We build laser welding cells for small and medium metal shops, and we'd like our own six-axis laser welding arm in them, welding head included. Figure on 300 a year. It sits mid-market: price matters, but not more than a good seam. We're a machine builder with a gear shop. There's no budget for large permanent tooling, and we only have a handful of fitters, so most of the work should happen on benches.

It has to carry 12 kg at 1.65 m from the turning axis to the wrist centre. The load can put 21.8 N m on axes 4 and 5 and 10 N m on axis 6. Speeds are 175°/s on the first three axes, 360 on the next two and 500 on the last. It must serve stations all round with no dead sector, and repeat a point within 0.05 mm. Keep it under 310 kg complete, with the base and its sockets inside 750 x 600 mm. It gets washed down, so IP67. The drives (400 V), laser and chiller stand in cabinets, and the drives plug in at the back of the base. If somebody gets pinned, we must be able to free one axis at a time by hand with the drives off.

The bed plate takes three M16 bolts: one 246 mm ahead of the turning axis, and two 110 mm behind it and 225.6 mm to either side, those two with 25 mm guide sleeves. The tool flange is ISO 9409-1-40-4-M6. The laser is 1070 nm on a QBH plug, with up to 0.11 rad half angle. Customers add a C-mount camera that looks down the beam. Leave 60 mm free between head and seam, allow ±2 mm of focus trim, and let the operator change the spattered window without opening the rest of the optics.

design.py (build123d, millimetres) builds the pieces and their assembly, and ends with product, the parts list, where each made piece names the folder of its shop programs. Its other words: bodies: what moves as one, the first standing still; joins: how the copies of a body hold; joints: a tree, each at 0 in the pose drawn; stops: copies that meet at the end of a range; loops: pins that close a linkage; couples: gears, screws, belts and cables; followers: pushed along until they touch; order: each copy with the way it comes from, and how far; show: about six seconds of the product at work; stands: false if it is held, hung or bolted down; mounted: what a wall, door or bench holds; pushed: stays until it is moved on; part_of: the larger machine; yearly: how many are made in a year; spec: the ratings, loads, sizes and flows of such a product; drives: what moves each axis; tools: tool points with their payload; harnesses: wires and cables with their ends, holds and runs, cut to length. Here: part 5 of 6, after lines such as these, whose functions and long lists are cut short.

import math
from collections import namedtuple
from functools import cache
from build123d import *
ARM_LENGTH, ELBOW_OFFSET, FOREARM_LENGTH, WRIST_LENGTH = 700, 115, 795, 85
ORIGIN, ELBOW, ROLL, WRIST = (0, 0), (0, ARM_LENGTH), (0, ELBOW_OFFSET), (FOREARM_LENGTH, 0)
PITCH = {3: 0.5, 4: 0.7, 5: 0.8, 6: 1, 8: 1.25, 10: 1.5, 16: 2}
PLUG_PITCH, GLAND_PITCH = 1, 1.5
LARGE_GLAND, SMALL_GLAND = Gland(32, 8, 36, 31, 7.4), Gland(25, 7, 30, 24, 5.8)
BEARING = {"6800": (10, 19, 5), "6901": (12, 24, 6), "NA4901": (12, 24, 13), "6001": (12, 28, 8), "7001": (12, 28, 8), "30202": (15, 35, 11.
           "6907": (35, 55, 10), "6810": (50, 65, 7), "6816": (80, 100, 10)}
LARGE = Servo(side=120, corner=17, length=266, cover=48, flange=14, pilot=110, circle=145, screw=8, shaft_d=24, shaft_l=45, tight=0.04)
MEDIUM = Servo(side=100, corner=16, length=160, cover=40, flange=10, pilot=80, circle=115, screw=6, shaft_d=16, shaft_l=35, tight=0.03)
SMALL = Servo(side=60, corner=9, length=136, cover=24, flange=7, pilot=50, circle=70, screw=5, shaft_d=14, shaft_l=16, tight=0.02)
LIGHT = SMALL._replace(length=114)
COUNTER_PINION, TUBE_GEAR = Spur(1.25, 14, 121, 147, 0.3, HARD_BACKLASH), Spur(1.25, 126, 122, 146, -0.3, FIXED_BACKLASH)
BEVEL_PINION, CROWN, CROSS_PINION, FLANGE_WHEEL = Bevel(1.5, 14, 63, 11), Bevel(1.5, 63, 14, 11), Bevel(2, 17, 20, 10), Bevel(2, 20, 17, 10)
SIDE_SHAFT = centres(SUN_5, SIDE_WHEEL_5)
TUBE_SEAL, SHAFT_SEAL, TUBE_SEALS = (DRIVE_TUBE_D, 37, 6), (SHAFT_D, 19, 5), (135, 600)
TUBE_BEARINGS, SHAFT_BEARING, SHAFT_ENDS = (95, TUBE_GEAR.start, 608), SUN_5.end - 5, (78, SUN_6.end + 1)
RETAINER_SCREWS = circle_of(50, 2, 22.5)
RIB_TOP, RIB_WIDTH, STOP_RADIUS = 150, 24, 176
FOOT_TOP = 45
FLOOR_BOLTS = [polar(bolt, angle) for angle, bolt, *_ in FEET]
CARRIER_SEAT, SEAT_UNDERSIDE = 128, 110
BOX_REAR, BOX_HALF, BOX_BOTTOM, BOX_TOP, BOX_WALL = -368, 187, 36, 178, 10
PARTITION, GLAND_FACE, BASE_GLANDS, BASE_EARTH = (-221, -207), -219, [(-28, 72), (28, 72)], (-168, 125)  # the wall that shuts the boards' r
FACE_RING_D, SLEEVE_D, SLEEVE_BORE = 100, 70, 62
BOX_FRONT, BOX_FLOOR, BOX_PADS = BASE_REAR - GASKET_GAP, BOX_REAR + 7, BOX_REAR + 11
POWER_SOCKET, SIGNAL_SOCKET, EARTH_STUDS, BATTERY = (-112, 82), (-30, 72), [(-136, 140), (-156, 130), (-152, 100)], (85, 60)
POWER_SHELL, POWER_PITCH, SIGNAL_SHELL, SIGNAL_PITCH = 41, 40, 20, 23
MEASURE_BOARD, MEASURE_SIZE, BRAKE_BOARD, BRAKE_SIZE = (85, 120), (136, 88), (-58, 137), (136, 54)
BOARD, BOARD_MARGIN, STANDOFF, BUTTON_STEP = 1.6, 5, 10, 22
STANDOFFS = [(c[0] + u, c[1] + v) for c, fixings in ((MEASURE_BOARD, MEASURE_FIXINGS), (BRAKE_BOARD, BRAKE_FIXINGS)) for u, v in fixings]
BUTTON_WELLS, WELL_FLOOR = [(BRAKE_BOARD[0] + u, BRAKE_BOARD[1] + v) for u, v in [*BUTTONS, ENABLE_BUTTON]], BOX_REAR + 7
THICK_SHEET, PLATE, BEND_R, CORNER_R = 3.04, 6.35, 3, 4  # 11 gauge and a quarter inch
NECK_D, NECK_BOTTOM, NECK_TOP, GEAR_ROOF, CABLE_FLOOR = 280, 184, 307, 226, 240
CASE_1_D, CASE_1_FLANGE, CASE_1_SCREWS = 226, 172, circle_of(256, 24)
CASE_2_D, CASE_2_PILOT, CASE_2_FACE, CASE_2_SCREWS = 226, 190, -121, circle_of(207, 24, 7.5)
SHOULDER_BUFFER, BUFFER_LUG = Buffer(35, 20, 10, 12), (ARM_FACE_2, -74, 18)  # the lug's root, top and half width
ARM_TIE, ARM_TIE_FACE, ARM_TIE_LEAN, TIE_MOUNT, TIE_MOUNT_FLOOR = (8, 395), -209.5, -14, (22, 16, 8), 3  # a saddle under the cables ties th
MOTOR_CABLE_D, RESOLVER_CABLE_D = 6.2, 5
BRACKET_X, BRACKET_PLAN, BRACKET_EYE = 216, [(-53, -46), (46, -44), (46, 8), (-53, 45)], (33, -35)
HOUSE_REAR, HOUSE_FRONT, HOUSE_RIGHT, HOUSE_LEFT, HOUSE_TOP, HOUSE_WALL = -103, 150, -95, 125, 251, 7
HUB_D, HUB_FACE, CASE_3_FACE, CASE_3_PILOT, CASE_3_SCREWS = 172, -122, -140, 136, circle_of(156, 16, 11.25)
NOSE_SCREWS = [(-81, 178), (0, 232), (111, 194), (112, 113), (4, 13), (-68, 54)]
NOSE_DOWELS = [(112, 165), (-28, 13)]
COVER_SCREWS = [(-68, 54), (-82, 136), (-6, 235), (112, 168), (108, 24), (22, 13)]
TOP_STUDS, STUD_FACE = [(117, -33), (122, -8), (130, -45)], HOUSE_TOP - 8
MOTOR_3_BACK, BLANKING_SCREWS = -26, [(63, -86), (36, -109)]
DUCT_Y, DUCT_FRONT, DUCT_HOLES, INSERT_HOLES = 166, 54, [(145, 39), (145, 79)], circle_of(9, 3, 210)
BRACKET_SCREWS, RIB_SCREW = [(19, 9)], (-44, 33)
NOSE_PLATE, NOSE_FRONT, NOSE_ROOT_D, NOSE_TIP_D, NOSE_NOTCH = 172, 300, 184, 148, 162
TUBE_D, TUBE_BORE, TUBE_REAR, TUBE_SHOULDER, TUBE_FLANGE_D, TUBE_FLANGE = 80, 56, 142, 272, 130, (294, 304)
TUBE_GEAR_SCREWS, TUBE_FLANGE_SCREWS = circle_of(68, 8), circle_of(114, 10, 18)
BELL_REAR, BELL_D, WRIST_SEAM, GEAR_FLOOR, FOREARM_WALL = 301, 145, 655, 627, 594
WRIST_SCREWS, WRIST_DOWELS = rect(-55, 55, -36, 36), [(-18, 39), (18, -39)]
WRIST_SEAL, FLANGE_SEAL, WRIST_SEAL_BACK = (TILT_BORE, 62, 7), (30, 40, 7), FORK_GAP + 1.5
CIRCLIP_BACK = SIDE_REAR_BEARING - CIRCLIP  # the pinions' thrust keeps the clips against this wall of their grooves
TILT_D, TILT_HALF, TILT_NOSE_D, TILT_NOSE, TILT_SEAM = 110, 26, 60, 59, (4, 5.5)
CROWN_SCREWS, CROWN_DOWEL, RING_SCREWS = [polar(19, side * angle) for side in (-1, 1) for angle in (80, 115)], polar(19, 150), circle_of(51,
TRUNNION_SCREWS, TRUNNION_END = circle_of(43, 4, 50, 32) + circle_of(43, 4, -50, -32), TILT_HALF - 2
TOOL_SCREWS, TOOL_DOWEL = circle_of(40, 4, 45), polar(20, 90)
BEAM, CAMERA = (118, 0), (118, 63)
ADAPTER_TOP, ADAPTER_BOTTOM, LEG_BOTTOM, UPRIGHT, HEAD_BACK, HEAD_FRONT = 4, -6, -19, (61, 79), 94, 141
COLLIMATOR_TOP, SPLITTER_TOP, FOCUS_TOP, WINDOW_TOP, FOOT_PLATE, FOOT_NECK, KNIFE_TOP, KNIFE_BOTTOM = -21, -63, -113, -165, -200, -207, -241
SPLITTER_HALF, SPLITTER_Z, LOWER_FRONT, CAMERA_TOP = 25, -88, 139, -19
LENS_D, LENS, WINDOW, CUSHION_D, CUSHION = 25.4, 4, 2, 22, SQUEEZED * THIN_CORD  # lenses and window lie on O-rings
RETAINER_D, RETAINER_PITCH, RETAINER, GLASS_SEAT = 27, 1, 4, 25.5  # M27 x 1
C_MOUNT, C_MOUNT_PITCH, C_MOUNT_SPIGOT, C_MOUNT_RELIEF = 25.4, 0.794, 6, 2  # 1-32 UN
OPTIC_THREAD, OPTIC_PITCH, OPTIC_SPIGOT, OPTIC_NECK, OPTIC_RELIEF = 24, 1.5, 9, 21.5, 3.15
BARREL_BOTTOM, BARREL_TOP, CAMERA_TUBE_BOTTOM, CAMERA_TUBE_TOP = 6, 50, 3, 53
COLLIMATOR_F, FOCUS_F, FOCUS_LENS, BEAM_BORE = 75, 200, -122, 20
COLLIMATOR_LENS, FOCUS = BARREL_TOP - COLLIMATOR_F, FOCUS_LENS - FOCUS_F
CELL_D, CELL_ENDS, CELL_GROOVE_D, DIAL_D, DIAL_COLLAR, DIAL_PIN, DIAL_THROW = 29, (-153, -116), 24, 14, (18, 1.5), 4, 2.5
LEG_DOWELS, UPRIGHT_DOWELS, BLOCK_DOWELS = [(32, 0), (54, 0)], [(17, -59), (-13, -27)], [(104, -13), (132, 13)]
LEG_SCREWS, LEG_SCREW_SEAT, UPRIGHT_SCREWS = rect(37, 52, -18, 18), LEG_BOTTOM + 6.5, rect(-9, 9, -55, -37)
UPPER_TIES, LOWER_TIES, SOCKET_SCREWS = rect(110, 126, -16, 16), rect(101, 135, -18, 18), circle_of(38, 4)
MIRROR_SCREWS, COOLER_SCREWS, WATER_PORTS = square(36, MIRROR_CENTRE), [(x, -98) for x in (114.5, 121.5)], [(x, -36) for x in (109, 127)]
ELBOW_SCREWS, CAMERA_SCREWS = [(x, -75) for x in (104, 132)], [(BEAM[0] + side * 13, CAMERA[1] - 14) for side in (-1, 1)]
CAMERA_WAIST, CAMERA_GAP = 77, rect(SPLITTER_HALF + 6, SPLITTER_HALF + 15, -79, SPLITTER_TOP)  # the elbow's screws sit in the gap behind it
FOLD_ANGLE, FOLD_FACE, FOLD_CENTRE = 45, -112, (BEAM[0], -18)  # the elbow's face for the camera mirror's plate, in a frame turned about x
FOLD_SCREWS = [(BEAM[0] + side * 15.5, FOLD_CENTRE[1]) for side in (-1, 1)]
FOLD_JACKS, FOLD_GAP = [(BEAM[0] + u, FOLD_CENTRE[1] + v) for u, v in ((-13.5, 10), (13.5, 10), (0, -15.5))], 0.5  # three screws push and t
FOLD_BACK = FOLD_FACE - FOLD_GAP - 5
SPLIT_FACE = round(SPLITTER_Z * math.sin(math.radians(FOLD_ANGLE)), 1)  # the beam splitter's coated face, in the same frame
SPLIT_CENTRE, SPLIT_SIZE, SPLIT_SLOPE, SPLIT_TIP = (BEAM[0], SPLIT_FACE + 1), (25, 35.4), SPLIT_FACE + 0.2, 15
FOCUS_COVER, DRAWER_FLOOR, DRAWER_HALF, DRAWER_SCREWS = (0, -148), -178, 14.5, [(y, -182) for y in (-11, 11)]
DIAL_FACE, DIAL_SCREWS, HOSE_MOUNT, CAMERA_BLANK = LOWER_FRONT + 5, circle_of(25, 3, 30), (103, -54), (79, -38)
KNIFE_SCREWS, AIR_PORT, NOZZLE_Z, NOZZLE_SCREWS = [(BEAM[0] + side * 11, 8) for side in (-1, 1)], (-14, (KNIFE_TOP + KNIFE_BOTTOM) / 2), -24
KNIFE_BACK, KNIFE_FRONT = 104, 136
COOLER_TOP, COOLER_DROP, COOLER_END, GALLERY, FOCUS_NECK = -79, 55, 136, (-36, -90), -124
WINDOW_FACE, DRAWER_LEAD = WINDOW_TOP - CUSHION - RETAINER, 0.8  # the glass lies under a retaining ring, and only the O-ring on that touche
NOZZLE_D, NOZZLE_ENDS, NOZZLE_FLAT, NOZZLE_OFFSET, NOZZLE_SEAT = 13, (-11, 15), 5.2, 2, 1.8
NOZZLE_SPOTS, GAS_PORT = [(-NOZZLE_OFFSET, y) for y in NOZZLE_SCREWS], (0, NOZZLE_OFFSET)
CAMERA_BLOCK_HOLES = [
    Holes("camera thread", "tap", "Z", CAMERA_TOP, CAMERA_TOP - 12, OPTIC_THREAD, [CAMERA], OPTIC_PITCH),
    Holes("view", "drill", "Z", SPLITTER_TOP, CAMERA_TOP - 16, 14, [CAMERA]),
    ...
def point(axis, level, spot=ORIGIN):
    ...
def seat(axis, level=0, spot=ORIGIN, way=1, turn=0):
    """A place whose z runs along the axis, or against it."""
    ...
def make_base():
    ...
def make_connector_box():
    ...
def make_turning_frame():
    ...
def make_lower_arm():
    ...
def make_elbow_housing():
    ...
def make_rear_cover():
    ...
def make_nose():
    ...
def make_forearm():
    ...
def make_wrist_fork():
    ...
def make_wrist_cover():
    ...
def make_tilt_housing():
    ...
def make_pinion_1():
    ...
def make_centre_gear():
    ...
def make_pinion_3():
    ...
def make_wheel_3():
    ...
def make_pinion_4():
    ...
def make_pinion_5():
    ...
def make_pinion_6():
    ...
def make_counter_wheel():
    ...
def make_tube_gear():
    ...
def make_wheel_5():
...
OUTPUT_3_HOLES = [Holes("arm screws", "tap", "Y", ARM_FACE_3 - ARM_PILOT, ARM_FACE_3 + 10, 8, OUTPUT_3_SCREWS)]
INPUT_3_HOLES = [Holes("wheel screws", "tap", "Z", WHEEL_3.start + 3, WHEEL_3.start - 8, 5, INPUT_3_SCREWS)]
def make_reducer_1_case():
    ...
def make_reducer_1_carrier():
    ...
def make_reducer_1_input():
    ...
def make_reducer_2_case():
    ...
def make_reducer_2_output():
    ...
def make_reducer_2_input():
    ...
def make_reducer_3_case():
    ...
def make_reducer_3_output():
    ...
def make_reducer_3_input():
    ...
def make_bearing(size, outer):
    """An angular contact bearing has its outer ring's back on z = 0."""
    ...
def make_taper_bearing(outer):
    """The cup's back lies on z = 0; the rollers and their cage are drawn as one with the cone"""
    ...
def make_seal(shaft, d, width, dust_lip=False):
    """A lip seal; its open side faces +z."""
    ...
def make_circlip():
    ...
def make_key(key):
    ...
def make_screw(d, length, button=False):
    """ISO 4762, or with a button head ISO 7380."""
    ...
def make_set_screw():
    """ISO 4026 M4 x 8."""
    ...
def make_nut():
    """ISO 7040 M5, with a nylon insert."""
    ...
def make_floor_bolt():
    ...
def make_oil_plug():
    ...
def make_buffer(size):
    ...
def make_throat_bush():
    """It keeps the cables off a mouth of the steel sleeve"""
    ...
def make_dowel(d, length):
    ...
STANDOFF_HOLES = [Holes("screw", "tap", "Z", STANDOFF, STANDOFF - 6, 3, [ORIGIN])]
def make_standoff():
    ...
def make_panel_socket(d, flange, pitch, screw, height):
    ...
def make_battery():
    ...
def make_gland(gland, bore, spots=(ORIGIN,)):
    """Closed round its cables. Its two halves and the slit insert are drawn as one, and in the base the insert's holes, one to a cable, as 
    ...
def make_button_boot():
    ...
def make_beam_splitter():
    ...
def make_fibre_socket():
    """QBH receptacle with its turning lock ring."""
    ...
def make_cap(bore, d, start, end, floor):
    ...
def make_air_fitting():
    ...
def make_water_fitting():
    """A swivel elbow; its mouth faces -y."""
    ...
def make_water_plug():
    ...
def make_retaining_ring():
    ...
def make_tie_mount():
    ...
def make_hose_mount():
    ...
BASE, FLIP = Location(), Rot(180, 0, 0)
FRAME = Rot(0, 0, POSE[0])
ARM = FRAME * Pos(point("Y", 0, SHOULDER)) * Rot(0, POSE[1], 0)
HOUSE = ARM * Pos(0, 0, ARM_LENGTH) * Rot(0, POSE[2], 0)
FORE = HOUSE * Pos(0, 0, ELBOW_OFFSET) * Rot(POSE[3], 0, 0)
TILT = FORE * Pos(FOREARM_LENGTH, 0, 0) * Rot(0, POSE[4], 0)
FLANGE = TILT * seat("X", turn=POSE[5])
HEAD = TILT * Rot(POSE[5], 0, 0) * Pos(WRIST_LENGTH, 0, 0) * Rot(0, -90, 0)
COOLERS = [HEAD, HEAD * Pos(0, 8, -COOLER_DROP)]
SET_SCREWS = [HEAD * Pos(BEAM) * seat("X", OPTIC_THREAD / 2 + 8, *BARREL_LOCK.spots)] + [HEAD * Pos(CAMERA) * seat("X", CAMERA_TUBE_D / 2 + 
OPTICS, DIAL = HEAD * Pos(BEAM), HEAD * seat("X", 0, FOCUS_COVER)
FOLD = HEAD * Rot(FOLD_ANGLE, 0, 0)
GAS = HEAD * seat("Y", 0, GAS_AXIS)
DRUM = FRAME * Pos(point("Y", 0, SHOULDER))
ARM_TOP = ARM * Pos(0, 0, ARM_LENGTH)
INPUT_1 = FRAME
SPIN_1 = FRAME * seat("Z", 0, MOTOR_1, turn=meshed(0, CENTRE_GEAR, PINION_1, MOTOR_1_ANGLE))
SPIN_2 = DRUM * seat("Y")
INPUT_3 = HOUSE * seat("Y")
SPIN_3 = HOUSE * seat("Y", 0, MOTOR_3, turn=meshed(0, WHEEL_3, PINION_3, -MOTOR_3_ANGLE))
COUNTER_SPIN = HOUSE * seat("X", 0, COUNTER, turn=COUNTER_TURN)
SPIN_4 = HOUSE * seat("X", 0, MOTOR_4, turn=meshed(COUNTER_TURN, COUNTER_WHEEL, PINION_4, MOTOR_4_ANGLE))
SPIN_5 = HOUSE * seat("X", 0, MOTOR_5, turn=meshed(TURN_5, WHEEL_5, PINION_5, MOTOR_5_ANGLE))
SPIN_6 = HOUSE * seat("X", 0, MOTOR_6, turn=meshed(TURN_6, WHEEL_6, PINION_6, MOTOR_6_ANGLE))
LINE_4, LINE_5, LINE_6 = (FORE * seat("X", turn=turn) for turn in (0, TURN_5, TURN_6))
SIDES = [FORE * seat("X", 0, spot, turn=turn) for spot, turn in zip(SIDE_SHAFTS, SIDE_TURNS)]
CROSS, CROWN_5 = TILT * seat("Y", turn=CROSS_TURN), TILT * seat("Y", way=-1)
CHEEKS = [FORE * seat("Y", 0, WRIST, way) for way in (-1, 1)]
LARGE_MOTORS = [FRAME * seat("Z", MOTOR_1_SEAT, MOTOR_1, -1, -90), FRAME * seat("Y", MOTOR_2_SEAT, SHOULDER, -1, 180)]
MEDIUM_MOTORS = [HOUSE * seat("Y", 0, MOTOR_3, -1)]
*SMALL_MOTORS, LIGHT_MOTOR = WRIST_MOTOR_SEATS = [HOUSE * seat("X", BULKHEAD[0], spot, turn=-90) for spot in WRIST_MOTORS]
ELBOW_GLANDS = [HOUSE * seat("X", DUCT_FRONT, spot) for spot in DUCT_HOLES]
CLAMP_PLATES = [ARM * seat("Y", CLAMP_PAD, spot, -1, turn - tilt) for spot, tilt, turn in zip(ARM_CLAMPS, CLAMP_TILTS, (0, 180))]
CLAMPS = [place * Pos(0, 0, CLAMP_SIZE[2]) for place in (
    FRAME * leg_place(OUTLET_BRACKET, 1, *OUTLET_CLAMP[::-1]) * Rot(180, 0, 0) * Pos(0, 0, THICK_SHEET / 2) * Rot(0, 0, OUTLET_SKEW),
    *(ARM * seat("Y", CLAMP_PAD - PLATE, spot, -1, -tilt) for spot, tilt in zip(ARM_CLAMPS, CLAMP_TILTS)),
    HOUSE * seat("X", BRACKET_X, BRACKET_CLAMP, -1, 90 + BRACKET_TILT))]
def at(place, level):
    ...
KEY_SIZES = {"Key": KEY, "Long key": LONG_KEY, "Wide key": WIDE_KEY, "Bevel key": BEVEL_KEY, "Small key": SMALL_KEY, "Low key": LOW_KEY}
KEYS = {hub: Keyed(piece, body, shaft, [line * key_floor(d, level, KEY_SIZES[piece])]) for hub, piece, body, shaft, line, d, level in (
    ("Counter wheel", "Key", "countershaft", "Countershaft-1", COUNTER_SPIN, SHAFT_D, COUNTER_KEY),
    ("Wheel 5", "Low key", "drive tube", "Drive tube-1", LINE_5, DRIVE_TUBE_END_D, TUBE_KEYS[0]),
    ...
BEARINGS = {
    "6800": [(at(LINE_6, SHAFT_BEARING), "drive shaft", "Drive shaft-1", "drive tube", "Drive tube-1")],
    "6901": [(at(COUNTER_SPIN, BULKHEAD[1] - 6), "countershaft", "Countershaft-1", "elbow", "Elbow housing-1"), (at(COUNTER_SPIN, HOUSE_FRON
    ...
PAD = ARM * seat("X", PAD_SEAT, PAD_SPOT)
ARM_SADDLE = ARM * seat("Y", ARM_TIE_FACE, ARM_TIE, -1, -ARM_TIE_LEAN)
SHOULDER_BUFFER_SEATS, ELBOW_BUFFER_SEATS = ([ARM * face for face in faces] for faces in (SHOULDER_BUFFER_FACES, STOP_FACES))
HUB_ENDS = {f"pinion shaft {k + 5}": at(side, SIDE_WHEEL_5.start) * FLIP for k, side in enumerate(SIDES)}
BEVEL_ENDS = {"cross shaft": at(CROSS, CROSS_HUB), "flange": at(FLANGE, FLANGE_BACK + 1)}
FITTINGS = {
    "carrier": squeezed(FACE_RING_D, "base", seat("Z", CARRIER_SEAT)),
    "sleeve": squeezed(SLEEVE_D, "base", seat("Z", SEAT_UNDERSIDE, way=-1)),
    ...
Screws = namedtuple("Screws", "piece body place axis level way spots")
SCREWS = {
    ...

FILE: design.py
    "nose": Screws("Screw M6x20", "elbow", HOUSE, "X", HOUSE_FRONT + 8, 1, NOSE_SCREWS),
    "cover": Screws("Screw M6x20", "elbow", HOUSE, "X", HOUSE_REAR - 9, -1, COVER_SCREWS),
    "dress pack": Screws("Screw M5x30", "elbow", HOUSE, "Z", STUD_FACE + 22, 1, TOP_STUDS),
    "blanking": Screws("Screw M5x8", "elbow", HOUSE, "Y", MOTOR_3_BACK, -1, BLANKING_SCREWS),
    "cable bracket": Screws("Button screw M6x16", "elbow", HOUSE, "X", BRACKET_X + THICK_SHEET, 1, [*BRACKET_SCREWS, RIB_SCREW]),
    "tube flange": Screws("Screw M6x25", "forearm", FORE, "X", TUBE_FLANGE[0], -1, TUBE_FLANGE_SCREWS),
    "tube gear": Screws("Screw M5x20", "forearm", FORE, "X", TUBE_GEAR.start + 8, -1, TUBE_GEAR_SCREWS),
    "wrist": Screws("Screw M6x35", "forearm", FORE, "X", WRIST_SEAM - 22, -1, WRIST_SCREWS),
    "bevel wheel": Screws("Screw M6x50", "wrist", TILT, "Y", -CROWN_HUB, -1, CROWN_SCREWS),
    "trunnion": Screws("Screw M3x30", "wrist", TILT, "Y", TRUNNION_COLLAR, 1, TRUNNION_SCREWS),
    **{body: Screws("Button screw M4x8", body, place, "Z", FLAT_RINGS["End washer"].thick, 1, [ORIGIN]) for body, place in HUB_ENDS.items()},
    "seal ring": Screws("Screw M3x16", "wrist", TILT, "X", RING_SEAT, 1, RING_SCREWS),
    **{body: Screws("Button screw M6x12", body, place, "Z", FLAT_RINGS["Flange washer"].thick, 1, [ORIGIN]) for body, place in BEVEL_ENDS.items()},
    "retainers": Screws("Button screw M4x8", "forearm", FORE, "X", TUBE_GEAR.start - FLAT_RINGS["End washer"].thick, -1, RETAINER_SCREWS),
    "tool": Screws("Screw M6x16", "flange", HEAD, "Z", ADAPTER_BOTTOM, -1, TOOL_SCREWS),
    "head bracket": Screws("Screw M6x16", "flange", HEAD, "Z", LEG_SCREW_SEAT, -1, LEG_SCREWS),
    "head": Screws("Screw M5x40", "flange", HEAD, "X", UPRIGHT[0], -1, UPRIGHT_SCREWS),
    "collimator": Screws("Screw M4x40", "flange", HEAD, "Z", SPLITTER_TOP + 34, 1, UPPER_TIES),
    "focus": Screws("Screw M4x50", "flange", HEAD, "Z", FOCUS_TOP - 44, -1, UPPER_TIES),
    "head foot": Screws("Screw M4x50", "flange", HEAD, "Z", FOOT_NECK, -1, LOWER_TIES),
    "socket flange": Screws("Screw M3x12", "flange", OPTICS, "Z", COLLIMATOR_TOP + 6, 1, SOCKET_SCREWS),
    "splitter plate": Screws("Screw M3x10", "flange", HEAD, "Y", -30, -1, MIRROR_SCREWS),
    **{f"cooler {k + 1}": Screws("Screw M3x16", "flange", place, "Y", -41.5, -1, COOLER_SCREWS) for k, place in enumerate(COOLERS)},
    "camera elbow": Screws("Screw M3x12", "flange", HEAD, "Y", CAMERA_GAP[0][0], 1, ELBOW_SCREWS),
    "camera block": Screws("Screw M3x30", "flange", HEAD, "Z", SPLITTER_TOP + 25, 1, CAMERA_SCREWS),
    "mirror plate": Screws("Screw M3x12", "flange", FOLD, "Z", FOLD_BACK, -1, FOLD_SCREWS),
    "mirror jacks": Screws("Screw M3x8", "flange", FOLD, "Z", FOLD_FACE - 8, -1, FOLD_JACKS),
    "focus cover": Screws("Button screw M3x10", "flange", DIAL, "Z", DIAL_FACE, 1, DIAL_SCREWS),
    "hose mount": Screws("Screw M3x6", "flange", HEAD, "Y", -25, -1, [HOSE_MOUNT]),
    "camera blank": Screws("Screw M3x6", "flange", HEAD, "X", 137, 1, [CAMERA_BLANK]),
    "drawer": Screws("Screw M3x20", "flange", HEAD, "X", LOWER_FRONT + 15, 1, DRAWER_SCREWS),
    "air knife": Screws("Screw M3x16", "flange", HEAD, "Z", KNIFE_BOTTOM, -1, KNIFE_SCREWS),
    "gas nozzle": Screws("Screw M3x12", "flange", GAS, "X", NOZZLE_SEAT, 1, NOZZLE_SPOTS),
}
# Each dowel is pressed into its host, and comes from the side that its place's z points to
Dowels = namedtuple("Dowels", "piece body host places")
DOWELS = {
    "nose": Dowels("Dowel 6x20", "elbow", "Elbow housing", [HOUSE * seat("X", HOUSE_FRONT - 7, p) for p in NOSE_DOWELS]),  # they lead the countershaft's bearing into its seat
    "wrist": Dowels("Dowel 6x12", "forearm", "Forearm", [FORE * seat("X", WRIST_SEAM - 7, p) for p in WRIST_DOWELS]),
    "tool": Dowels("Dowel 6x12", "flange", "Tool flange", [FLANGE * seat("Z", WRIST_LENGTH - 6, TOOL_DOWEL)]),
    "wheel trunnion": Dowels("Dowel 6x12", "wrist", "Tilt housing", [CROWN_5 * seat("Z", TRUNNION_END - 7, CROWN_DOWEL)]),
    "bevel wheel 5": Dowels("Dowel 6x12", "wrist", "Wheel trunnion", [CROWN_5 * seat("Z", CROWN_SEAT - 7, CROWN_DOWEL)]),
    "head bracket": Dowels("Dowel 6x12", "flange", "Head adapter", [HEAD * seat("Z", ADAPTER_BOTTOM + 6, p, -1) for p in LEG_DOWELS]),
    **{role: Dowels("Dowel 4x10", "flange", host, [HEAD * seat(axis, face - way * 5, p, way) for p in spots]) for role, host, axis, face, way, spots in (
        ("head spacer", "Head bracket", "X", UPRIGHT[1], 1, UPRIGHT_DOWELS), ("head", "Head spacer", "X", HEAD_BACK, 1, UPRIGHT_DOWELS),
        ("collimator", "Splitter block", "Z", SPLITTER_TOP, 1, BLOCK_DOWELS), ("focus", "Splitter block", "Z", FOCUS_TOP, -1, BLOCK_DOWELS))},
    "dial": Dowels("Dowel 4x10", "focus dial", "Focus dial", [DIAL * seat("Z", BEAM[0] + CELL_GROOVE_D / 2 + 10.3, (DIAL_THROW, 0), -1)]),
}


def screws(piece):
    d, length = map(int, piece.rpartition("M")[2].split("x"))
    screw = make_screw(d, length, piece.startswith("Button"))
    return [s.place * seat(s.axis, s.level, spot, s.way) * screw for s in SCREWS.values() if s.piece == piece for spot in s.spots]


def copies(places, piece):
    return [place * piece for place in places]


def fittings(piece, shape, sets=FITTINGS):
    return copies([place for f in sets.values() if f.piece == piece for place in f.places], shape)


def dowels(piece):
    return fittings(piece, make_dowel(*map(int, piece.split()[1].split("x"))), DOWELS)


def keys(piece):
    return fittings(piece, make_key(KEY_SIZES[piece]), KEYS)


def bearing_rings(size, outer):
    return copies([b[0] for b in BEARINGS[size]], make_taper_bearing(outer) if size == "30202" else make_bearing(size, outer))


def o_rings(piece):
    return fittings(piece, make_o_ring(*map(float, piece.split()[1].split("x"))))


def flat_rings(piece):
    bore, d, thick, _ = FLAT_RINGS[piece]
    return fittings(piece, ring(bore, d, 0, thick))


if __name__ == "__main__":
    assembly = Compound(children=[
        BASE * make_base(),  # Base-1
        BASE * make_connector_box(),  # Connector box-1
        BASE * make_box_gasket(),  # Box gasket-1
        BASE * make_hood(),  # Hood-1
        BASE * make_bottom_plate(),  # Bottom plate-1
        seat("X", GLAND_FACE, BASE_GLANDS[0], -1) * make_gland(LARGE_GLAND, 19),  # Power gland-1
        seat("X", GLAND_FACE, BASE_GLANDS[1], -1) * make_gland(LARGE_GLAND, 14.6),  # Signal gland-1
        BASE * make_cable_sleeve(),  # Cable sleeve-1
        *copies([seat("Z", CABLE_FLOOR), seat("Z", SEAT_UNDERSIDE - 8, way=-1)], make_throat_bush()),  # Throat bush
        Pos(STOP_RADIUS, 0, 0) * make_stop_pin(),  # Stop pin-1
        *copies([seat("Z", FOOT_TOP - 1, p) for p in FLOOR_BOLTS], make_floor_bolt()),  # Floor bolt
        seat("X", BOX_PADS + STANDOFF, MEASURE_BOARD) * make_measurement_board(),  # Measurement board-1
        seat("X", BOX_PADS + STANDOFF, BRAKE_BOARD) * make_brake_board(),  # Brake board-1
        *copies([seat("X", BOX_PADS, p) for p in STANDOFFS], make_standoff()),  # Standoff
        *copies([seat("X", WELL_FLOOR, spot, -1) for spot in BUTTON_WELLS], make_button_boot()),  # Button boot
        seat("X", BOX_PADS, BATTERY) * make_battery(),  # Battery-1
        seat("X", BOX_REAR, POWER_SOCKET, -1) * make_panel_socket(POWER_SHELL, 52, POWER_PITCH, 4, 22),  # Power socket-1
        seat("X", BOX_REAR, SIGNAL_SOCKET, -1) * make_panel_socket(SIGNAL_SHELL, 30, SIGNAL_PITCH, 3, 18),  # Signal socket-1
        BASE * make_reducer_1_carrier(),  # Reducer 1 carrier-1
        FRAME * make_reducer_1_case(),  # Reducer 1 case-1
        INPUT_1 * make_reducer_1_input(),  # Reducer 1 input-1
        INPUT_1 * make_centre_gear(),  # Centre gear-1
        SPIN_1 * make_pinion_1(),  # Pinion 1-1
        FRAME * make_turning_frame(),  # Turning frame-1
        FRAME * seat("Z", GEAR_ROOF + 10.5, way=-1) * make_seal(SLEEVE_D, 90, 10),  # Sleeve seal-1
        FRAME * make_outlet_bracket(),  # Outlet bracket-1
        FRAME * make_frame_tie_bar(),  # Frame tie bar-1
        DRUM * make_reducer_2_case(),  # Reducer 2 case-1
        ARM * make_reducer_2_output(),  # Reducer 2 output-1
        SPIN_2 * make_reducer_2_input(),  # Reducer 2 input-1
        ARM * make_lower_arm(),  # Lower arm-1
        PAD * make_shoulder_damper(),  # Shoulder damper-1
        ARM * make_elbow_stop(),  # Elbow stop-1
        *copies(ELBOW_BUFFER_SEATS, make_elbow_buffer()),  # Elbow buffer
        *copies(SHOULDER_BUFFER_SEATS, make_buffer(SHOULDER_BUFFER)),  # Shoulder buffer
        ARM_SADDLE * make_tie_mount(),  # Tie mount-1
        *copies(CLAMP_PLATES, make_clamp_plate()),  # Clamp plate
        *copies([place * Rot(turn, 0, 0) for place in CLAMPS for turn in (0, 180)], make_clamp_half()),  # Clamp half
        *fittings("Nut M5", make_nut()),  # Nut M5
        ARM_TOP * make_reducer_3_output(),  # Reducer 3 output-1
        HOUSE * make_reducer_3_case(),  # Reducer 3 case-1
        INPUT_3 * make_reducer_3_input(),  # Reducer 3 input-1
        INPUT_3 * make_wheel_3(),  # Wheel 3-1
        SPIN_3 * make_pinion_3(),  # Pinion 3-1
        HOUSE * make_elbow_housing(),  # Elbow housing-1
        HOUSE * make_rear_cover(),  # Rear cover-1
        HOUSE * make_cover_gasket(),  # Cover gasket-1
        HOUSE * make_nose(),  # Nose-1
        HOUSE * make_cable_bracket(),  # Cable bracket-1
        ELBOW_GLANDS[0] * make_gland(SMALL_GLAND, MOTOR_CABLE_D, INSERT_HOLES),  # Elbow power gland-1
        ELBOW_GLANDS[1] * make_gland(SMALL_GLAND, RESOLVER_CABLE_D, INSERT_HOLES),  # Elbow signal gland-1
        SPIN_4 * make_pinion_4(),  # Pinion 4-1
        SPIN_5 * make_pinion_5(),  # Pinion 5-1
        SPIN_6 * make_pinion_6(),  # Pinion 6-1
        COUNTER_SPIN * make_countershaft(),  # Countershaft-1
        COUNTER_SPIN * make_counter_wheel(),  # Counter wheel-1
        LINE_4 * make_tube_gear(),  # Tube gear-1
        LINE_4 * make_roll_tube(),  # Roll tube-1
        FORE * seat("X", TUBE_SHOULDER + 13, way=-1) * make_seal(90, 110, 12),  # Nose seal-1
        FORE * make_forearm(),  # Forearm-1
        LINE_5 * make_drive_tube(),  # Drive tube-1
        *copies([at(LINE_4, TUBE_SEALS[0] + TUBE_SEAL[2]) * FLIP, at(LINE_4, TUBE_SEALS[1])], make_seal(*TUBE_SEAL)),  # Tube seal
        at(LINE_5, TUBE_BEARINGS[0] + 6) * FLIP * make_seal(*SHAFT_SEAL),  # Shaft seal-1
        LINE_5 * make_wheel_5(),  # Wheel 5-1
        LINE_5 * make_centre_pinion_5(),  # Centre pinion 5-1
        LINE_6 * make_drive_shaft(),  # Drive shaft-1
        LINE_6 * make_wheel_6(),  # Wheel 6-1
        LINE_6 * make_centre_pinion_6(),  # Centre pinion 6-1
        FORE * make_wrist_fork(),  # Wrist fork-1
        *copies(CHEEKS, make_wrist_cover()),  # Wrist cover
        *copies(CHEEKS, make_wrist_cap()),  # Wrist cap
        *copies([at(cheek, WRIST_SEAL_BACK) for cheek in CHEEKS], make_seal(*WRIST_SEAL, dust_lip=True)),  # Wrist seal
        *copies([at(side, FOREARM_LENGTH) * FLIP for side in SIDES], make_pinion_shaft()),  # Pinion shaft
        *copies(SIDES, make_pinion_spacer()),  # Pinion spacer
        *copies(SIDES, make_outer_spacer()),  # Outer spacer
        *copies([at(side, CIRCLIP_BACK) for side in SIDES], make_circlip()),  # Circlip
        SIDES[0] * make_side_wheel_5(),  # Side wheel 5-1
        SIDES[1] * make_side_wheel_6(),  # Side wheel 6-1
        CROWN_5 * make_wheel_trunnion(),  # Wheel trunnion-1
        at(CROWN_5, SIDE_SHAFT) * make_bevel_wheel_5(),  # Bevel wheel 5-1
        at(CROSS, SIDE_SHAFT) * make_bevel_wheel_6(),  # Bevel wheel 6-1
        TILT * make_tilt_housing(),  # Tilt housing-1
        TILT * seat("Y") * make_trunnion(),  # Trunnion-1
        CROSS * make_cross_shaft(),  # Cross shaft-1
        TILT * seat("X") * make_seal_ring(),  # Seal ring-1
        TILT * seat("X", FLANGE_SEAL_BACK, way=-1) * make_seal(*FLANGE_SEAL, dust_lip=True),  # Flange seal-1
        FLANGE * make_flange_bevel(),  # Flange bevel-1
        CROSS * make_inner_spacer(),  # Inner spacer-1
        FLANGE * make_flange_shaft(),  # Flange shaft-1
        FLANGE * make_tool_flange(),  # Tool flange-1
        *copies(LARGE_MOTORS, make_servo_housing(LARGE)),  # Large motor housing
        *copies(LARGE_MOTORS, make_servo_cover(LARGE)),  # Large motor cover
        *copies(LARGE_MOTORS, make_servo_stator(LARGE)),  # Large motor stator
        *copies(LARGE_MOTORS, make_servo_rotor(LARGE)),  # Large motor rotor
        *copies(LARGE_MOTORS, make_servo_brake(LARGE)),  # Large motor brake
        *copies(LARGE_MOTORS, make_servo_resolver(LARGE)),  # Large motor resolver
        *copies(MEDIUM_MOTORS, make_servo_housing(MEDIUM)),  # Medium motor housing
        *copies(MEDIUM_MOTORS, make_servo_cover(MEDIUM)),  # Medium motor cover
        *copies(MEDIUM_MOTORS, make_servo_stator(MEDIUM)),  # Medium motor stator
        *copies(MEDIUM_MOTORS, make_servo_rotor(MEDIUM)),  # Medium motor rotor
        *copies(MEDIUM_MOTORS, make_servo_brake(MEDIUM)),  # Medium motor brake
        *copies(MEDIUM_MOTORS, make_servo_resolver(MEDIUM)),  # Medium motor resolver
        *copies(SMALL_MOTORS, make_servo_housing(SMALL)),  # Small motor housing
        *copies(SMALL_MOTORS, make_servo_cover(SMALL)),  # Small motor cover
        *copies(SMALL_MOTORS, make_servo_stator(SMALL)),  # Small motor stator
        *copies(SMALL_MOTORS, make_servo_rotor(SMALL)),  # Small motor rotor
        *copies(SMALL_MOTORS, make_servo_brake(SMALL)),  # Small motor brake
        *copies(SMALL_MOTORS, make_servo_resolver(SMALL)),  # Small motor resolver
        LIGHT_MOTOR * make_servo_housing(LIGHT),  # Light motor housing-1
        LIGHT_MOTOR * make_servo_cover(LIGHT),  # Light motor cover-1
        LIGHT_MOTOR * make_servo_stator(LIGHT),  # Light motor stator-1
        LIGHT_MOTOR * make_servo_rotor(LIGHT),  # Light motor rotor-1
        LIGHT_MOTOR * make_servo_brake(LIGHT),  # Light motor brake-1
        LIGHT_MOTOR * make_servo_resolver(LIGHT),  # Light motor resolver-1
        HEAD * make_head_adapter(),  # Head adapter-1
        HEAD * make_head_bracket(),  # Head bracket-1
        HEAD * make_head_spacer(),  # Head spacer-1
        HEAD * make_collimator_block(),  # Collimator block-1
        OPTICS * make_socket_flange(),  # Socket flange-1
        OPTICS * make_fibre_barrel(),  # Fibre barrel-1
        OPTICS * make_fibre_socket(),  # Fibre socket-1
        OPTICS * make_cap(42, 49, BARREL_TOP + 3, 94, 91),  # Dust cap-1
        HEAD * make_splitter_block(),  # Splitter block-1
        HEAD * make_splitter_plate(),  # Splitter plate-1
        FOLD * seat("Z", SPLIT_FACE, SPLIT_CENTRE) * make_beam_splitter(),  # Beam splitter-1
        *copies(COOLERS, make_cooler()),  # Cooler
        *copies([cooler * seat("Z", COOLER_TOP, p) for cooler in COOLERS for p in WATER_PORTS], make_water_fitting()),  # Water fitting
        *copies([cooler * seat("X", COOLER_END, GALLERY) for cooler in COOLERS], make_water_plug()),  # Water plug
        HEAD * seat("Y", -23, HOSE_MOUNT, -1) * make_hose_mount(),  # Hose mount-1
        *copies(SET_SCREWS, make_set_screw()),  # Set screw
        HEAD * make_camera_elbow(),  # Camera elbow-1
        FOLD * make_mirror_plate(),  # Mirror plate-1
        FOLD * Pos(FOLD_CENTRE) * ring(0, 20, FOLD_FACE + 2, FOLD_FACE + 5),  # Mirror-1
        HEAD * make_camera_block(),  # Camera block-1
        HEAD * Pos(CAMERA) * make_camera_ring(),  # Camera ring-1
        HEAD * Pos(CAMERA) * make_camera_tube(),  # Camera tube-1
        HEAD * Pos(CAMERA) * make_cap(C_MOUNT, 29, CAMERA_TUBE_TOP, 65, 62),  # Camera cap-1
        HEAD * make_focus_block(),  # Focus block-1
        DIAL * make_focus_cover(),  # Focus cover-1
        DIAL * make_focus_dial(),  # Focus dial-1
        OPTICS * make_lens_cell(),  # Lens cell-1
        *fittings("Retaining ring", make_retaining_ring()),  # Retaining ring
        at(OPTICS, COLLIMATOR_LENS) * ring(0, LENS_D, -LENS / 2, LENS / 2),  # Collimating lens-1

        at(OPTICS, FOCUS_LENS) * ring(0, LENS_D, -LENS / 2, LENS / 2),  # Focusing lens-1
        HEAD * make_window_block(),  # Window block-1
        HEAD * make_window_drawer(),  # Window drawer-1
        at(OPTICS, WINDOW_FACE) * ring(0, LENS_D, -WINDOW, 0),  # Window-1
        HEAD * make_head_foot(),  # Head foot-1
        HEAD * make_air_knife(),  # Air knife-1
        *copies([HEAD * seat("X", KNIFE_BACK, AIR_PORT, -1), GAS * seat("Z", NOZZLE_ENDS[1], GAS_PORT, turn=30)], make_air_fitting()),  # Air fitting
        GAS * make_gas_nozzle(),  # Gas nozzle-1
        *bearing_rings("6800", outer=False),  # Bearing 6800 inner
        *bearing_rings("6800", outer=True),  # Bearing 6800 outer
        *bearing_rings("6901", outer=False),  # Bearing 6901 inner
        *bearing_rings("6901", outer=True),  # Bearing 6901 outer
        *bearing_rings("NA4901", outer=False),  # Bearing NA4901 inner
        *bearing_rings("NA4901", outer=True),  # Bearing NA4901 outer
        *bearing_rings("6001", outer=False),  # Bearing 6001 inner
        *bearing_rings("6001", outer=True),  # Bearing 6001 outer
        *bearing_rings("7001", outer=False),  # Bearing 7001 inner
        *bearing_rings("7001", outer=True),  # Bearing 7001 outer
        *bearing_rings("30202", outer=False),  # Bearing 30202 inner
        *bearing_rings("30202", outer=True),  # Bearing 30202 outer
        *bearing_rings("6805", outer=False),  # Bearing 6805 inner
        *bearing_rings("6805", outer=True),  # Bearing 6805 outer
        *bearing_rings("7905", outer=False),  # Bearing 7905 inner
        *bearing_rings("7905", outer=True),  # Bearing 7905 outer
        *bearing_rings("6907", outer=False),  # Bearing 6907 inner
        *bearing_rings("6907", outer=True),  # Bearing 6907 outer
        *bearing_rings("6810", outer=False),  # Bearing 6810 inner
        *bearing_rings("6810", outer=True),  # Bearing 6810 outer
        *bearing_rings("6816", outer=False),  # Bearing 6816 inner
        *bearing_rings("6816", outer=True),  # Bearing 6816 outer
        *keys("Key"),  # Key
        *keys("Long key"),  # Long key
        *keys("Wide key"),  # Wide key
        *keys("Bevel key"),  # Bevel key
        *keys("Small key"),  # Small key
        *keys("Low key"),  # Low key
        *flat_rings("Washer M4"),  # Washer M4
        *flat_rings("Washer M5"),  # Washer M5
        *flat_rings("Washer M6"),  # Washer M6
        *flat_rings("End washer"),  # End washer
        *flat_rings("Pad washer"),  # Pad washer
        *flat_rings("Flange washer"),  # Flange washer
        *flat_rings("Buffer spacer"),  # Buffer spacer
        *flat_rings("Pad spacer"),  # Pad spacer
        *flat_rings("Shim 12"),  # Shim 12
        *flat_rings("Spacer ring 10"),  # Spacer ring 10
        *flat_rings("Spacer ring 12"),  # Spacer ring 12
        *flat_rings("Spacer ring 25"),  # Spacer ring 25
        *flat_rings("Setting shim 12"),  # Setting shim 12
        *flat_rings("Setting shim 15"),  # Setting shim 15
        *flat_rings("Setting shim 37"),  # Setting shim 37
        *flat_rings("Setting shim 45"),  # Setting shim 45
        *flat_rings("Shim 50"),  # Shim 50
        *flat_rings("Shim 80"),  # Shim 80
        *o_rings("O-ring 14x1.5"),  # O-ring 14x1.5
        *o_rings("O-ring 20x2"),  # O-ring 20x2
        *o_rings("O-ring 22x1.5"),  # O-ring 22x1.5
        *o_rings("O-ring 23x1.5"),  # O-ring 23x1.5
        *o_rings("O-ring 41x2"),  # O-ring 41x2
        *o_rings("O-ring 50x2"),  # O-ring 50x2
        *o_rings("O-ring 70x2"),  # O-ring 70x2
        *o_rings("O-ring 80x2"),  # O-ring 80x2
        *o_rings("O-ring 100x2"),  # O-ring 100x2
        *o_rings("O-ring 102x1.5"),  # O-ring 102x1.5
        *o_rings("O-ring 110x2"),  # O-ring 110x2
        *o_rings("O-ring 136x2"),  # O-ring 136x2
        *o_rings("O-ring 190x2"),  # O-ring 190x2
        *o_rings("O-ring 226x3"),  # O-ring 226x3
        *fittings("Oil plug", make_oil_plug()),  # Oil plug
        *dowels("Dowel 4x10"),  # Dowel 4x10
        *dowels("Dowel 6x12"),  # Dowel 6x12
        *dowels("Dowel 6x20"),  # Dowel 6x20
        *screws("Button screw M3x10"),  # Button screw M3x10
        *screws("Button screw M4x6"),  # Button screw M4x6
        *screws("Button screw M4x8"),  # Button screw M4x8
        *screws("Button screw M5x35"),  # Button screw M5x35
        *screws("Button screw M5x40"),  # Button screw M5x40
        *screws("Button screw M6x12"),  # Button screw M6x12
        *screws("Button screw M6x16"),  # Button screw M6x16
        *screws("Button screw M10x50"),  # Button screw M10x50
        *screws("Screw M3x6"),  # Screw M3x6
        *screws("Screw M3x8"),  # Screw M3x8
        *screws("Screw M3x10"),  # Screw M3x10
        *screws("Screw M3x12"),  # Screw M3x12
        *screws("Screw M3x16"),  # Screw M3x16
        *screws("Screw M3x20"),  # Screw M3x20
        *screws("Screw M3x30"),  # Screw M3x30
        *screws("Screw M4x8"),  # Screw M4x8
        *screws("Screw M4x16"),  # Screw M4x16
        *screws("Screw M4x40"),  # Screw M4x40
        *screws("Screw M4x50"),  # Screw M4x50
        *screws("Screw M5x8"),  # Screw M5x8
        *screws("Screw M5x12"),  # Screw M5x12
        *screws("Screw M5x16"),  # Screw M5x16
        *screws("Screw M5x20"),  # Screw M5x20
        *screws("Screw M5x30"),  # Screw M5x30
        *screws("Screw M5x40"),  # Screw M5x40
        *screws("Screw M6x12"),  # Screw M6x12
        *screws("Screw M6x16"),  # Screw M6x16
        *screws("Screw M6x20"),  # Screw M6x20
        *screws("Screw M6x25"),  # Screw M6x25
        *screws("Screw M6x30"),  # Screw M6x30
        *screws("Screw M6x35"),  # Screw M6x35
        *screws("Screw M6x50"),  # Screw M6x50
        *screws("Screw M8x10"),  # Screw M8x10
        *screws("Screw M8x25"),  # Screw M8x25
        *screws("Screw M8x30"),  # Screw M8x30
        *screws("Screw M8x35"),  # Screw M8x35
        *screws("Screw M8x55"),  # Screw M8x55
        *screws("Screw M10x35"),  # Screw M10x35
        *screws("Screw M10x40"),  # Screw M10x40
    ])


# ======== The product
IRON, CAST_ALU, ALU, GEAR_STEEL, SHAFT_STEEL, SHEET = "ductile iron", "aluminium A356", "aluminium 6061-T6", "case-hardening steel 16MnCr5", "alloy steel 42CrMo4", "steel DC01"
WHITE, BLACK = "#ecebe7 paint", "black paint"
MADE = [
    (IRON, WHITE, ["Base", "Turning frame", "Lower arm"]),
    (CAST_ALU, WHITE, ["Elbow housing", "Rear cover", "Nose", "Forearm", "Wrist fork", "Wrist cover", "Tilt housing"]),
    (CAST_ALU, BLACK, ["Connector box"]),
    (GEAR_STEEL, "steel", ["Pinion 1", "Centre gear", "Pinion 3", "Wheel 3", "Pinion 4", "Pinion 5", "Pinion 6", "Countershaft"]),
    (SHAFT_STEEL, "steel", ["Counter wheel", "Tube gear", "Wheel 5", "Wheel 6", "Centre pinion 5", "Centre pinion 6", "Side wheel 5", "Side wheel 6"]),  # finish-hobbed from hardened and tempered bar
    (SHAFT_STEEL, "steel", ["Roll tube", "Drive tube", "Drive shaft", "Trunnion", "Wheel trunnion", "Flange shaft", "Tool flange", "Cable sleeve"]),
    (SHAFT_STEEL, "zinc steel", ["Stop pin"]),
    ("steel C45", WHITE, ["Elbow stop"]),
    ("free-cutting steel 11SMnPb30", "steel", ["Pinion spacer", "Inner spacer"]),
    (ALU, WHITE, ["Wrist cap", "Seal ring"]),
    (SHEET, BLACK, ["Hood"]),
    (SHEET, WHITE, ["Outlet bracket", "Cable bracket", "Clamp plate", "Bottom plate", "Frame tie bar"]),
    ("PA6", "white plastic", ["Clamp half"]),
    ("rubber NBR", "black rubber", ["Shoulder damper", "Box gasket", "Cover gasket"]),
    ("rubber NBR", "#dcdbd6 rubber", ["Elbow buffer"]),  # 90 Shore A
    ("FR4", "green plastic", ["Measurement board", "Brake board"]),
    (ALU, "nickel", ["Head adapter", "Head bracket", "Head spacer", "Collimator block", "Splitter block", "Cooler", "Camera elbow", "Camera block", "Focus block", "Window block"]),
    (ALU, "aluminium", ["Socket flange", "Camera ring", "Head foot", "Focus dial"]),
    (ALU, "black anodised", ["Splitter plate", "Mirror plate", "Camera tube", "Lens cell"]),
    (ALU, "#1c35b8 anodised", ["Fibre barrel", "Focus cover", "Window drawer"]),
    ("copper", "copper", ["Air knife"]),
    ("brass C360", "brass", ["Gas nozzle"]),
    (ALU, "aluminium", ["Outer spacer"]),  # it grows with the fork when warm
]


def thread(d, start, end, male=True, axis="Z", spot=ORIGIN, fine=0):
    return {"male": male, "d": d, "pitch": fine or PITCH[d], "from": list(point(axis, start, spot)), "to": list(point(axis, end, spot))}


def tapped(holes):
    return [thread(h.d, h.mouth, h.end, False, h.axis, spot, h.fine) for h in holes if "tap" in h.kind for spot in h.spots]


def optic(start, end, male=True):
    return thread(OPTIC_THREAD, start, end, male, fine=OPTIC_PITCH)


def bought(name, material, finish, grams, threads=None, **more):
    return {"bought": name, "material": material, "finish": finish, "grams": grams, **({"threads": threads} if threads else {}), **more}


SERVO_PARTS = {"housing": ("aluminium", WHITE, 0.2), "cover": ("aluminium", WHITE, 0.05), "stator": ("steel", "copper", 0.4), "rotor": ("steel", "steel", 0.22), "brake": ("steel", "blackened steel", 0.11), "resolver": ("steel", "brass", 0.02)}
SERVOS = {"Large": (LARGE, "AC servo motor 120 mm, 2.5 kW, 8 N m, to 5000 rpm, 400 V, with resolver and 24 V brake of 16 N m", 12500),
          "Medium": (MEDIUM, "AC servo motor 100 mm, 1.2 kW, 3.8 N m, to 5000 rpm, 400 V, with resolver and 24 V brake of 8 N m", 5200),
          "Small": (SMALL, "AC servo motor 60 mm, 400 W, 1.3 N m, to 5000 rpm, 400 V, with resolver and 24 V brake of 1.5 N m", 1700),
          "Light": (LIGHT, "AC servo motor 60 mm, 200 W, 0.64 N m, to 5000 rpm, 400 V, with resolver and 24 V brake of 0.64 N m", 1400)}
REDUCER_1, REDUCER_2, REDUCER_3 = "hollow cycloidal reducer 120C, 36.75 to 1, 1176 N m", "cycloidal reducer 125N, 161 to 1, 1225 N m", "cycloidal reducer 42N, 41 to 1, 412 N m"
STEEL_DENSITY = 0.00785
SPECIAL_BEARINGS = {"NA4901": ("needle roller bearing NA4901 with inner ring, {} x {} x {}", 9, 19), "7001": ("angular contact ball bearing 7001 C, {} x {} x {}", 6, 15),
                    "7905": ("angular contact ball bearing 7905 C, {} x {} x {}", 15, 28), "30202": ("taper roller bearing 30202, {} x {} x {}", 30, 20), "6907": ("ball bearing 6907 C3, {} x {} x {}", 27, 48),
                    "6810": ("thin section bearing {} x {} x {}, radial", 20, 32), "6816": ("thin section bearing {} x {} x {}, radial", 60, 90)}  # grams of the inner and the outer part
LAPPED = "of a lapped bevel gear pair, case-hardened, with its mounting distance marked, module {0.module:g}, {0.teeth} teeth to {0.mate}"
pieces = {name: {"folder": name.lower().replace(" ", "_"), "material": material, "finish": finish} for material, finish, names in MADE for name in names}
pieces["Socket flange"]["threads"] = [optic(BARREL_BOTTOM + 3, BARREL_BOTTOM + OPTIC_SPIGOT)]
pieces["Fibre barrel"]["threads"] = [optic(BARREL_BOTTOM, BARREL_BOTTOM + 12, False), optic(BARREL_TOP, BARREL_TOP - 12, False)]
pieces["Camera block"]["threads"] = tapped(CAMERA_BLOCK_HOLES)
pieces["Camera ring"]["threads"] = [optic(CAMERA_TOP - 3, CAMERA_TOP - OPTIC_SPIGOT), optic(CAMERA_TUBE_BOTTOM, CAMERA_TUBE_BOTTOM - 12, False)]
pieces["Camera tube"]["threads"] = [optic(CAMERA_TUBE_BOTTOM - 3, CAMERA_TUBE_BOTTOM - OPTIC_SPIGOT), thread(C_MOUNT, CAMERA_TUBE_TOP + C_MOUNT_RELIEF, C_MOUNT_TOP, fine=C_MOUNT_PITCH)]
pieces |= {f"{size} motor {part}": bought(name, material, finish, round(grams * share), tapped(rotor_holes(motor)) if part == "rotor" else None)
           for size, (motor, name, grams) in SERVOS.items() for part, (material, finish, share) in SERVO_PARTS.items()}
for size in BEARING:
    name, *grams = SPECIAL_BEARINGS.get(size, ("", 0, 0))
    pieces |= {f"Bearing {size} {which}": bought(name.format(*BEARING[size]), "bearing steel", "ground steel", g) if name else {"bought": f"BEARING {size}"} for which, g in zip(("inner", "outer"), grams)}
pieces |= {name: bought(f"parallel key DIN6885 A {k.width} x {k.height} x {k.length}, steel C45", "steel", "steel", round(STEEL_DENSITY * k.width * k.height * (k.length - k.width / 5), 1)) for name, k in KEY_SIZES.items()}
pieces |= {d.piece: {"bought": "ISO2338 " + d.piece.split()[1]} for d in DOWELS.values()}
pieces |= {s.piece: {"bought": ("ISO7380 " if s.piece.startswith("Button") else "ISO4762 ") + s.piece.split()[-1], "finish": "zinc steel"} for s in SCREWS.values()}
pieces |= {f.piece: {"bought": "ORING " + f.piece.split()[1], "material": "rubber NBR"} for f in FITTINGS.values() if f.piece.startswith("O-ring")}
pieces |= {name: {"bought": r.sold_as, "finish": "zinc steel"} if r.sold_as.startswith("ISO") else bought(r.sold_as, "steel", "steel", round(STEEL_DENSITY * math.pi / 4 * (r.d**2 - r.bore**2) * r.thick, 1))
           for name, r in FLAT_RINGS.items()}
pieces |= {
    "Reducer 1 case": bought(REDUCER_1, "steel", WHITE, 8600),
    "Reducer 1 carrier": bought(REDUCER_1, "steel", "steel", 10800, tapped(CARRIER_1_HOLES)),
    "Reducer 1 input": bought(REDUCER_1, "steel", "blackened steel", 1600, tapped(INPUT_1_HOLES)),
    "Reducer 2 case": bought(REDUCER_2, "steel", WHITE, 4400),
    "Reducer 2 output": bought(REDUCER_2, "steel", "blackened steel", 9500, tapped(OUTPUT_2_HOLES)),
    "Reducer 2 input": bought(REDUCER_2, "steel", "steel", 700),
    "Reducer 3 case": bought(REDUCER_3, "steel", WHITE, 2000),
    "Reducer 3 output": bought(REDUCER_3, "steel", "blackened steel", 4300, tapped(OUTPUT_3_HOLES)),
    "Reducer 3 input": bought(REDUCER_3, "steel", "steel", 400, tapped(INPUT_3_HOLES)),
    "Sleeve seal": bought("rotary shaft seal 70 x 90 x 10, type A, nbr", "rubber", "black rubber", 55),
    "Nose seal": bought("rotary shaft seal 90 x 110 x 12, type A, nbr", "rubber", "black rubber", 83),
    "Wrist seal": bought("rotary shaft seal 50 x 62 x 7, type AS with garter spring and dust lip, nbr", "rubber", "black rubber", 15),
    "Flange seal": bought("rotary shaft seal 30 x 40 x 7, type AS with garter spring and dust lip, nbr", "rubber", "black rubber", 8),
    "Circlip": bought("bore circlip DIN 472 28 x 1.2, groove 29.4 x 1.3", "spring steel", "blackened spring steel", 1.8, flexible=True),
    "Tube seal": bought("rotary shaft seal 28 x 37 x 6, type A with garter spring, nbr", "rubber", "black rubber", 6),
    "Shaft seal": bought("rotary shaft seal 12 x 19 x 5, type A, nbr", "rubber", "black rubber", 2),
    "Pinion shaft": bought("shaft pinion " + LAPPED.format(BEVEL_PINION), GEAR_STEEL, "ground steel", 120, tapped(PINION_SHAFT_HOLES)),
    "Bevel wheel 5": bought("flanged wheel " + LAPPED.format(CROWN), GEAR_STEEL, "ground steel", 520),
    "Bevel wheel 6": bought("keyed wheel with puller threads " + LAPPED.format(CROWN), GEAR_STEEL, "ground steel", 470, tapped(PULLER_HOLES)),
    "Cross shaft": bought("shaft pinion " + LAPPED.format(CROSS_PINION), GEAR_STEEL, "ground steel", 100, tapped(CROSS_SHAFT_HOLES)),
    "Flange bevel": bought("keyed wheel " + LAPPED.format(FLANGE_WHEEL), GEAR_STEEL, "ground steel", 115),
    "Oil plug": bought("screw plug M10 x 1 with collar, hexagon socket and captive NBR seal", "steel", WHITE, 8, [thread(10, 0, -8, fine=PLUG_PITCH)]),
    "Shoulder buffer": bought("stop buffer {0.d} x {0.height}, polyurethane 90 Shore A bonded to a steel plate with stud M{0.stud}".format(SHOULDER_BUFFER), "polyurethane", "light grey plastic", 42,
                              [thread(SHOULDER_BUFFER.stud, 0, -SHOULDER_BUFFER.stud_length)]),
    "Throat bush": bought("push-in cable protection bush for a 62 mm bore", "PA6", "black plastic", 20),
    "Set screw": {"bought": "ISO4026 M4x8", "finish": "zinc steel"},
    "Nut M5": {"bought": "ISO7040 M5", "finish": "zinc steel"},
    "Floor bolt": bought("hexagon head screw M16 with captive washer", "steel", "zinc steel", 150, [thread(16, 0, 1 - FOOT_TOP)], hosted=True),
    "Standoff": bought("hexagon standoff M3 x 10, male and female", "brass", "brass", 2, [thread(3, 0, -6), *tapped(STANDOFF_HOLES)]),
    "Button boot": bought("sealing boot with plunger for a 12.5 mm hole", "silicone", "black rubber", 1),
    "Battery": bought("lithium battery pack 7.2 V 5 Ah with protection, lugs and leads", "plastic", "blue plastic", 70),
    "Power socket": bought("circular flange socket, shell 28, 37 poles with crimped leads, 690 V 13 A, IP67", "zinc", "zinc steel", 130),
    "Signal socket": bought("circular flange socket, shell 14, 7 poles with crimped leads, 250 V 7 A, IP67", "zinc", "zinc steel", 35),
    **{name: bought(f"split cable gland M{gland.thread} x 1.5, IP67, with O-ring and slit multi-hole insert", "brass", "nickel", grams, [thread(gland.thread, 0, -gland.length, fine=GLAND_PITCH)])
       for name, gland, grams in (("Power gland", LARGE_GLAND, 120), ("Signal gland", LARGE_GLAND, 120), ("Elbow power gland", SMALL_GLAND, 70), ("Elbow signal gland", SMALL_GLAND, 70))},
    "Fibre socket": bought("QBH fibre receptacle with lock ring", "stainless steel", "stainless steel", 260, [optic(BARREL_TOP, BARREL_TOP - OPTIC_SPIGOT)]),
    "Dust cap": bought("push-on dust cap 48 mm", "plastic", "clear", 25),
    "Camera cap": bought("C-mount cap", "plastic", "black plastic", 4, [thread(C_MOUNT, CAMERA_TUBE_TOP, C_MOUNT_TOP + 2, False, fine=C_MOUNT_PITCH)]),
    "Collimating lens": bought(f"fused silica lens 25.4 mm, f {COLLIMATOR_F}, coated for 1070 nm", "glass", "clear", 4),
    "Focusing lens": bought(f"fused silica lens 25.4 mm, f {FOCUS_F}, coated for 1070 nm", "glass", "clear", 4),
    "Window": bought("fused silica window 25.4 x 2, coated for 1070 nm", "glass", "clear", 2),
    "Beam splitter": bought("elliptical fused silica dichroic plate 25 x 35.4 x 2 for 45 degrees, passes 1070 nm", "glass", "clear", 3),
    "Retaining ring": bought("optics retaining ring M27 x 1", "aluminium", "black anodised", 1.6, [thread(RETAINER_D, 0, RETAINER, fine=RETAINER_PITCH)]),
    "Water plug": bought("blanking plug M5 with collar, hexagon socket and captive EPDM seal, nickel-plated brass", "brass", "nickel", 2, [thread(5, 0, -4)]),
    "Tie mount": bought("screw-on saddle tie mount {} x {} for M4".format(*TIE_MOUNT), "PA6", "black plastic", 2.3),
    "Hose mount": bought("screw-on tie mount for M3", "PA6", "black plastic", 0.4),
    "Mirror": bought("plane mirror 20 x 3", "glass", "chrome", 2),
    "Water fitting": bought("push-in swivel elbow M5 for 4 mm hose", "brass", "nickel", 10, [thread(5, 0, -4)]),
    "Air fitting": bought("push-in fitting M5 for 4 mm hose", "brass", "brass", 8, [thread(5, 0, -4)]),
}


def one(*names):
    return [f"{name}-1" for name in names]


def some(name, *numbers):
    return [f"{name}-{n}" for n in numbers]


def numbered(sets, role):
    """The copies of one set of screws or fittings."""
    piece, roles = sets[role].piece, list(sets)
    before = sum(len(sets[r][-1]) for r in roles[:roles.index(role)] if sets[r].piece == piece)
    return some(piece, *range(before + 1, before + len(sets[role][-1]) + 1))


MOTORS = {1: ("Large", 1, LARGE_MOTORS[0]), 2: ("Large", 2, LARGE_MOTORS[1]), 3: ("Medium", 1, MEDIUM_MOTORS[0]), 4: ("Small", 1, SMALL_MOTORS[0]), 5: ("Small", 2, SMALL_MOTORS[1]), 6: ("Light", 1, LIGHT_MOTOR)}


def motor(axis, *parts):
    size, number, _ = MOTORS[axis]
    return [f"{size} motor {part}-{number}" for part in parts or SERVO_PARTS]


bodies = {
    "base": one("Base"),
    "stop pin": one("Stop pin"),
    "frame": one("Turning frame", "Reducer 1 case", "Reducer 2 case", "Sleeve seal", "Outlet bracket", "Frame tie bar") + some("Clamp half", 1, 2),
    "lower arm": one("Lower arm", "Reducer 2 output", "Reducer 3 output", "Elbow stop", "Shoulder damper", "Tie mount") + [c for name in ("Shoulder buffer", "Elbow buffer", "Clamp plate") for c in some(name, 1, 2)] + some("Clamp half", 3, 4, 5, 6),
    "elbow": one("Elbow housing", "Reducer 3 case", "Rear cover", "Cover gasket", "Nose", "Nose seal", "Cable bracket", "Elbow power gland", "Elbow signal gland") + some("Clamp half", 7, 8),
    "forearm": one("Forearm", "Roll tube", "Tube gear", "Wrist fork") + [c for name in ("Wrist cover", "Wrist cap", "Wrist seal", "Tube seal", "Outer spacer", "Circlip") for c in some(name, 1, 2)],
    "wrist": one("Tilt housing", "Bevel wheel 5", "Trunnion", "Wheel trunnion", "Seal ring", "Flange seal"),
    "flange": one("Tool flange", "Flange shaft", "Flange bevel", "Head adapter", "Head bracket", "Head spacer", "Collimator block", "Socket flange", "Fibre barrel", "Fibre socket", "Dust cap", "Splitter block", "Splitter plate",
                  "Beam splitter", "Camera elbow", "Mirror plate", "Mirror", "Camera block", "Camera ring", "Camera tube", "Camera cap", "Focus block", "Focus cover", "Collimating lens", "Hose mount",
                  "Window block", "Window drawer", "Window", "Head foot", "Air knife", "Gas nozzle") + some("Air fitting", 1, 2) + some("Cooler", 1, 2) + some("Water fitting", 1, 2, 3, 4)
    + some("Water plug", 1, 2) + some("Set screw", 1, 2, 3, 4),
    "focus dial": one("Focus dial"),
    "lens cell": one("Lens cell", "Focusing lens"),
    "input 1": one("Reducer 1 input", "Centre gear"),
    "input 3": one("Reducer 3 input", "Wheel 3"),
    **{f"rotor {axis}": motor(axis, "rotor") + one("Reducer 2 input" if axis == 2 else f"Pinion {axis}") for axis in MOTORS},
    "countershaft": one("Countershaft", "Counter wheel"),
    "drive tube": one("Drive tube", "Wheel 5", "Centre pinion 5", "Shaft seal"),
    "drive shaft": one("Drive shaft", "Wheel 6", "Centre pinion 6"),
    "pinion shaft 5": one("Pinion shaft", "Pinion spacer", "Side wheel 5"),
    "pinion shaft 6": ["Pinion shaft-2", "Pinion spacer-2", "Side wheel 6-1"],
    "cross shaft": one("Cross shaft", "Bevel wheel 6", "Inner spacer"),
}
# Seals, dowels (m6), bushes, boots and the dust cap are drawn at the size of their seats, without the oversize that grips
# Screws go in with thread locker, and the oil rooms' joints that have no O-ring with anaerobic flange sealant; neither is drawn
joins = [[*bodies[f"rotor {axis}"], "press"] for axis in MOTORS]
joins += [[*one(a, b), "press"] for a, b in (("Sleeve seal", "Turning frame"), ("Nose seal", "Nose"), ("Flange seal", "Seal ring"), ("Shaft seal", "Drive tube"), ("Dust cap", "Fibre socket"))]
joins += [[*one(a, b), "glue"] for a, b in (("Beam splitter", "Splitter plate"), ("Mirror", "Mirror plate"))]
joins += [[bush, "Cable sleeve-1", "press"] for bush in some("Throat bush", 1, 2)]
joins += [[a, b, "press"] for k in (1, 2) for a, b in ((f"Wrist cover-{k}", "Wrist fork-1"), (f"Wrist cap-{k}", f"Wrist cover-{k}"), (f"Wrist seal-{k}", "Wrist fork-1"))]
joins += [["Tube seal-1", "Tube gear-1", "press"], ["Tube seal-2", "Forearm-1", "press"]]
joins += [[race, "Wrist fork-1", "press"] for race in some("Bearing NA4901 outer", 1, 2)]
joins += [[dowel, *one(d.host), "press"] for role, d in DOWELS.items() for dowel in numbered(DOWELS, role)]
joins += [[*one(hub), key.shaft, "press"] for hub, key in KEYS.items()]
BOOTS = some("Button boot", *range(1, len(BUTTON_WELLS) + 1))
joins += [[boot, "Connector box-1", "press"] for boot in BOOTS]
for axis in MOTORS:
    bodies["frame" if axis < 3 else "elbow"] += motor(axis, "housing", "cover", "stator", "brake", "resolver")
for sets in (SCREWS, FITTINGS, DOWELS, KEYS):
    for role in sets:
        bodies[sets[role].body] += numbered(sets, role)
for size, seats in BEARINGS.items():
    for number, (_, inner_body, shaft, outer_body, housing) in enumerate(seats, 1):
        bodies[inner_body].append(f"Bearing {size} inner-{number}")
        bodies[outer_body].append(f"Bearing {size} outer-{number}")  # a push fit
        joins.append([f"Bearing {size} inner-{number}", shaft, "glue" if (shaft, housing) == ("Countershaft-1", "Nose-1") else "press"])


def where(place, *xyz):
    return [round(v, 3) for v in (place * Pos(xyz or (0, 0, 0))).position]


def toward(place, *xyz):
    return [round(v, 7) for v in (place * Pos(xyz or (0, 0, 1))).position - place.position]


def hinge(name, on, moves, place, **more):
    return {"name": name, "type": "hinge", "on": on, "moves": moves, "at": where(place), "axis": toward(place), **more}


LINKS = ["base", "frame", "lower arm", "elbow", "forearm", "wrist", "flange"]
AXES = [at(FRAME, CASE_1_FLANGE), at(SPIN_2, CASE_2_FACE), at(INPUT_3, HUB_FACE), at(LINE_4, NOSE_PLATE), CROSS, at(FLANGE, TILT_NOSE)]
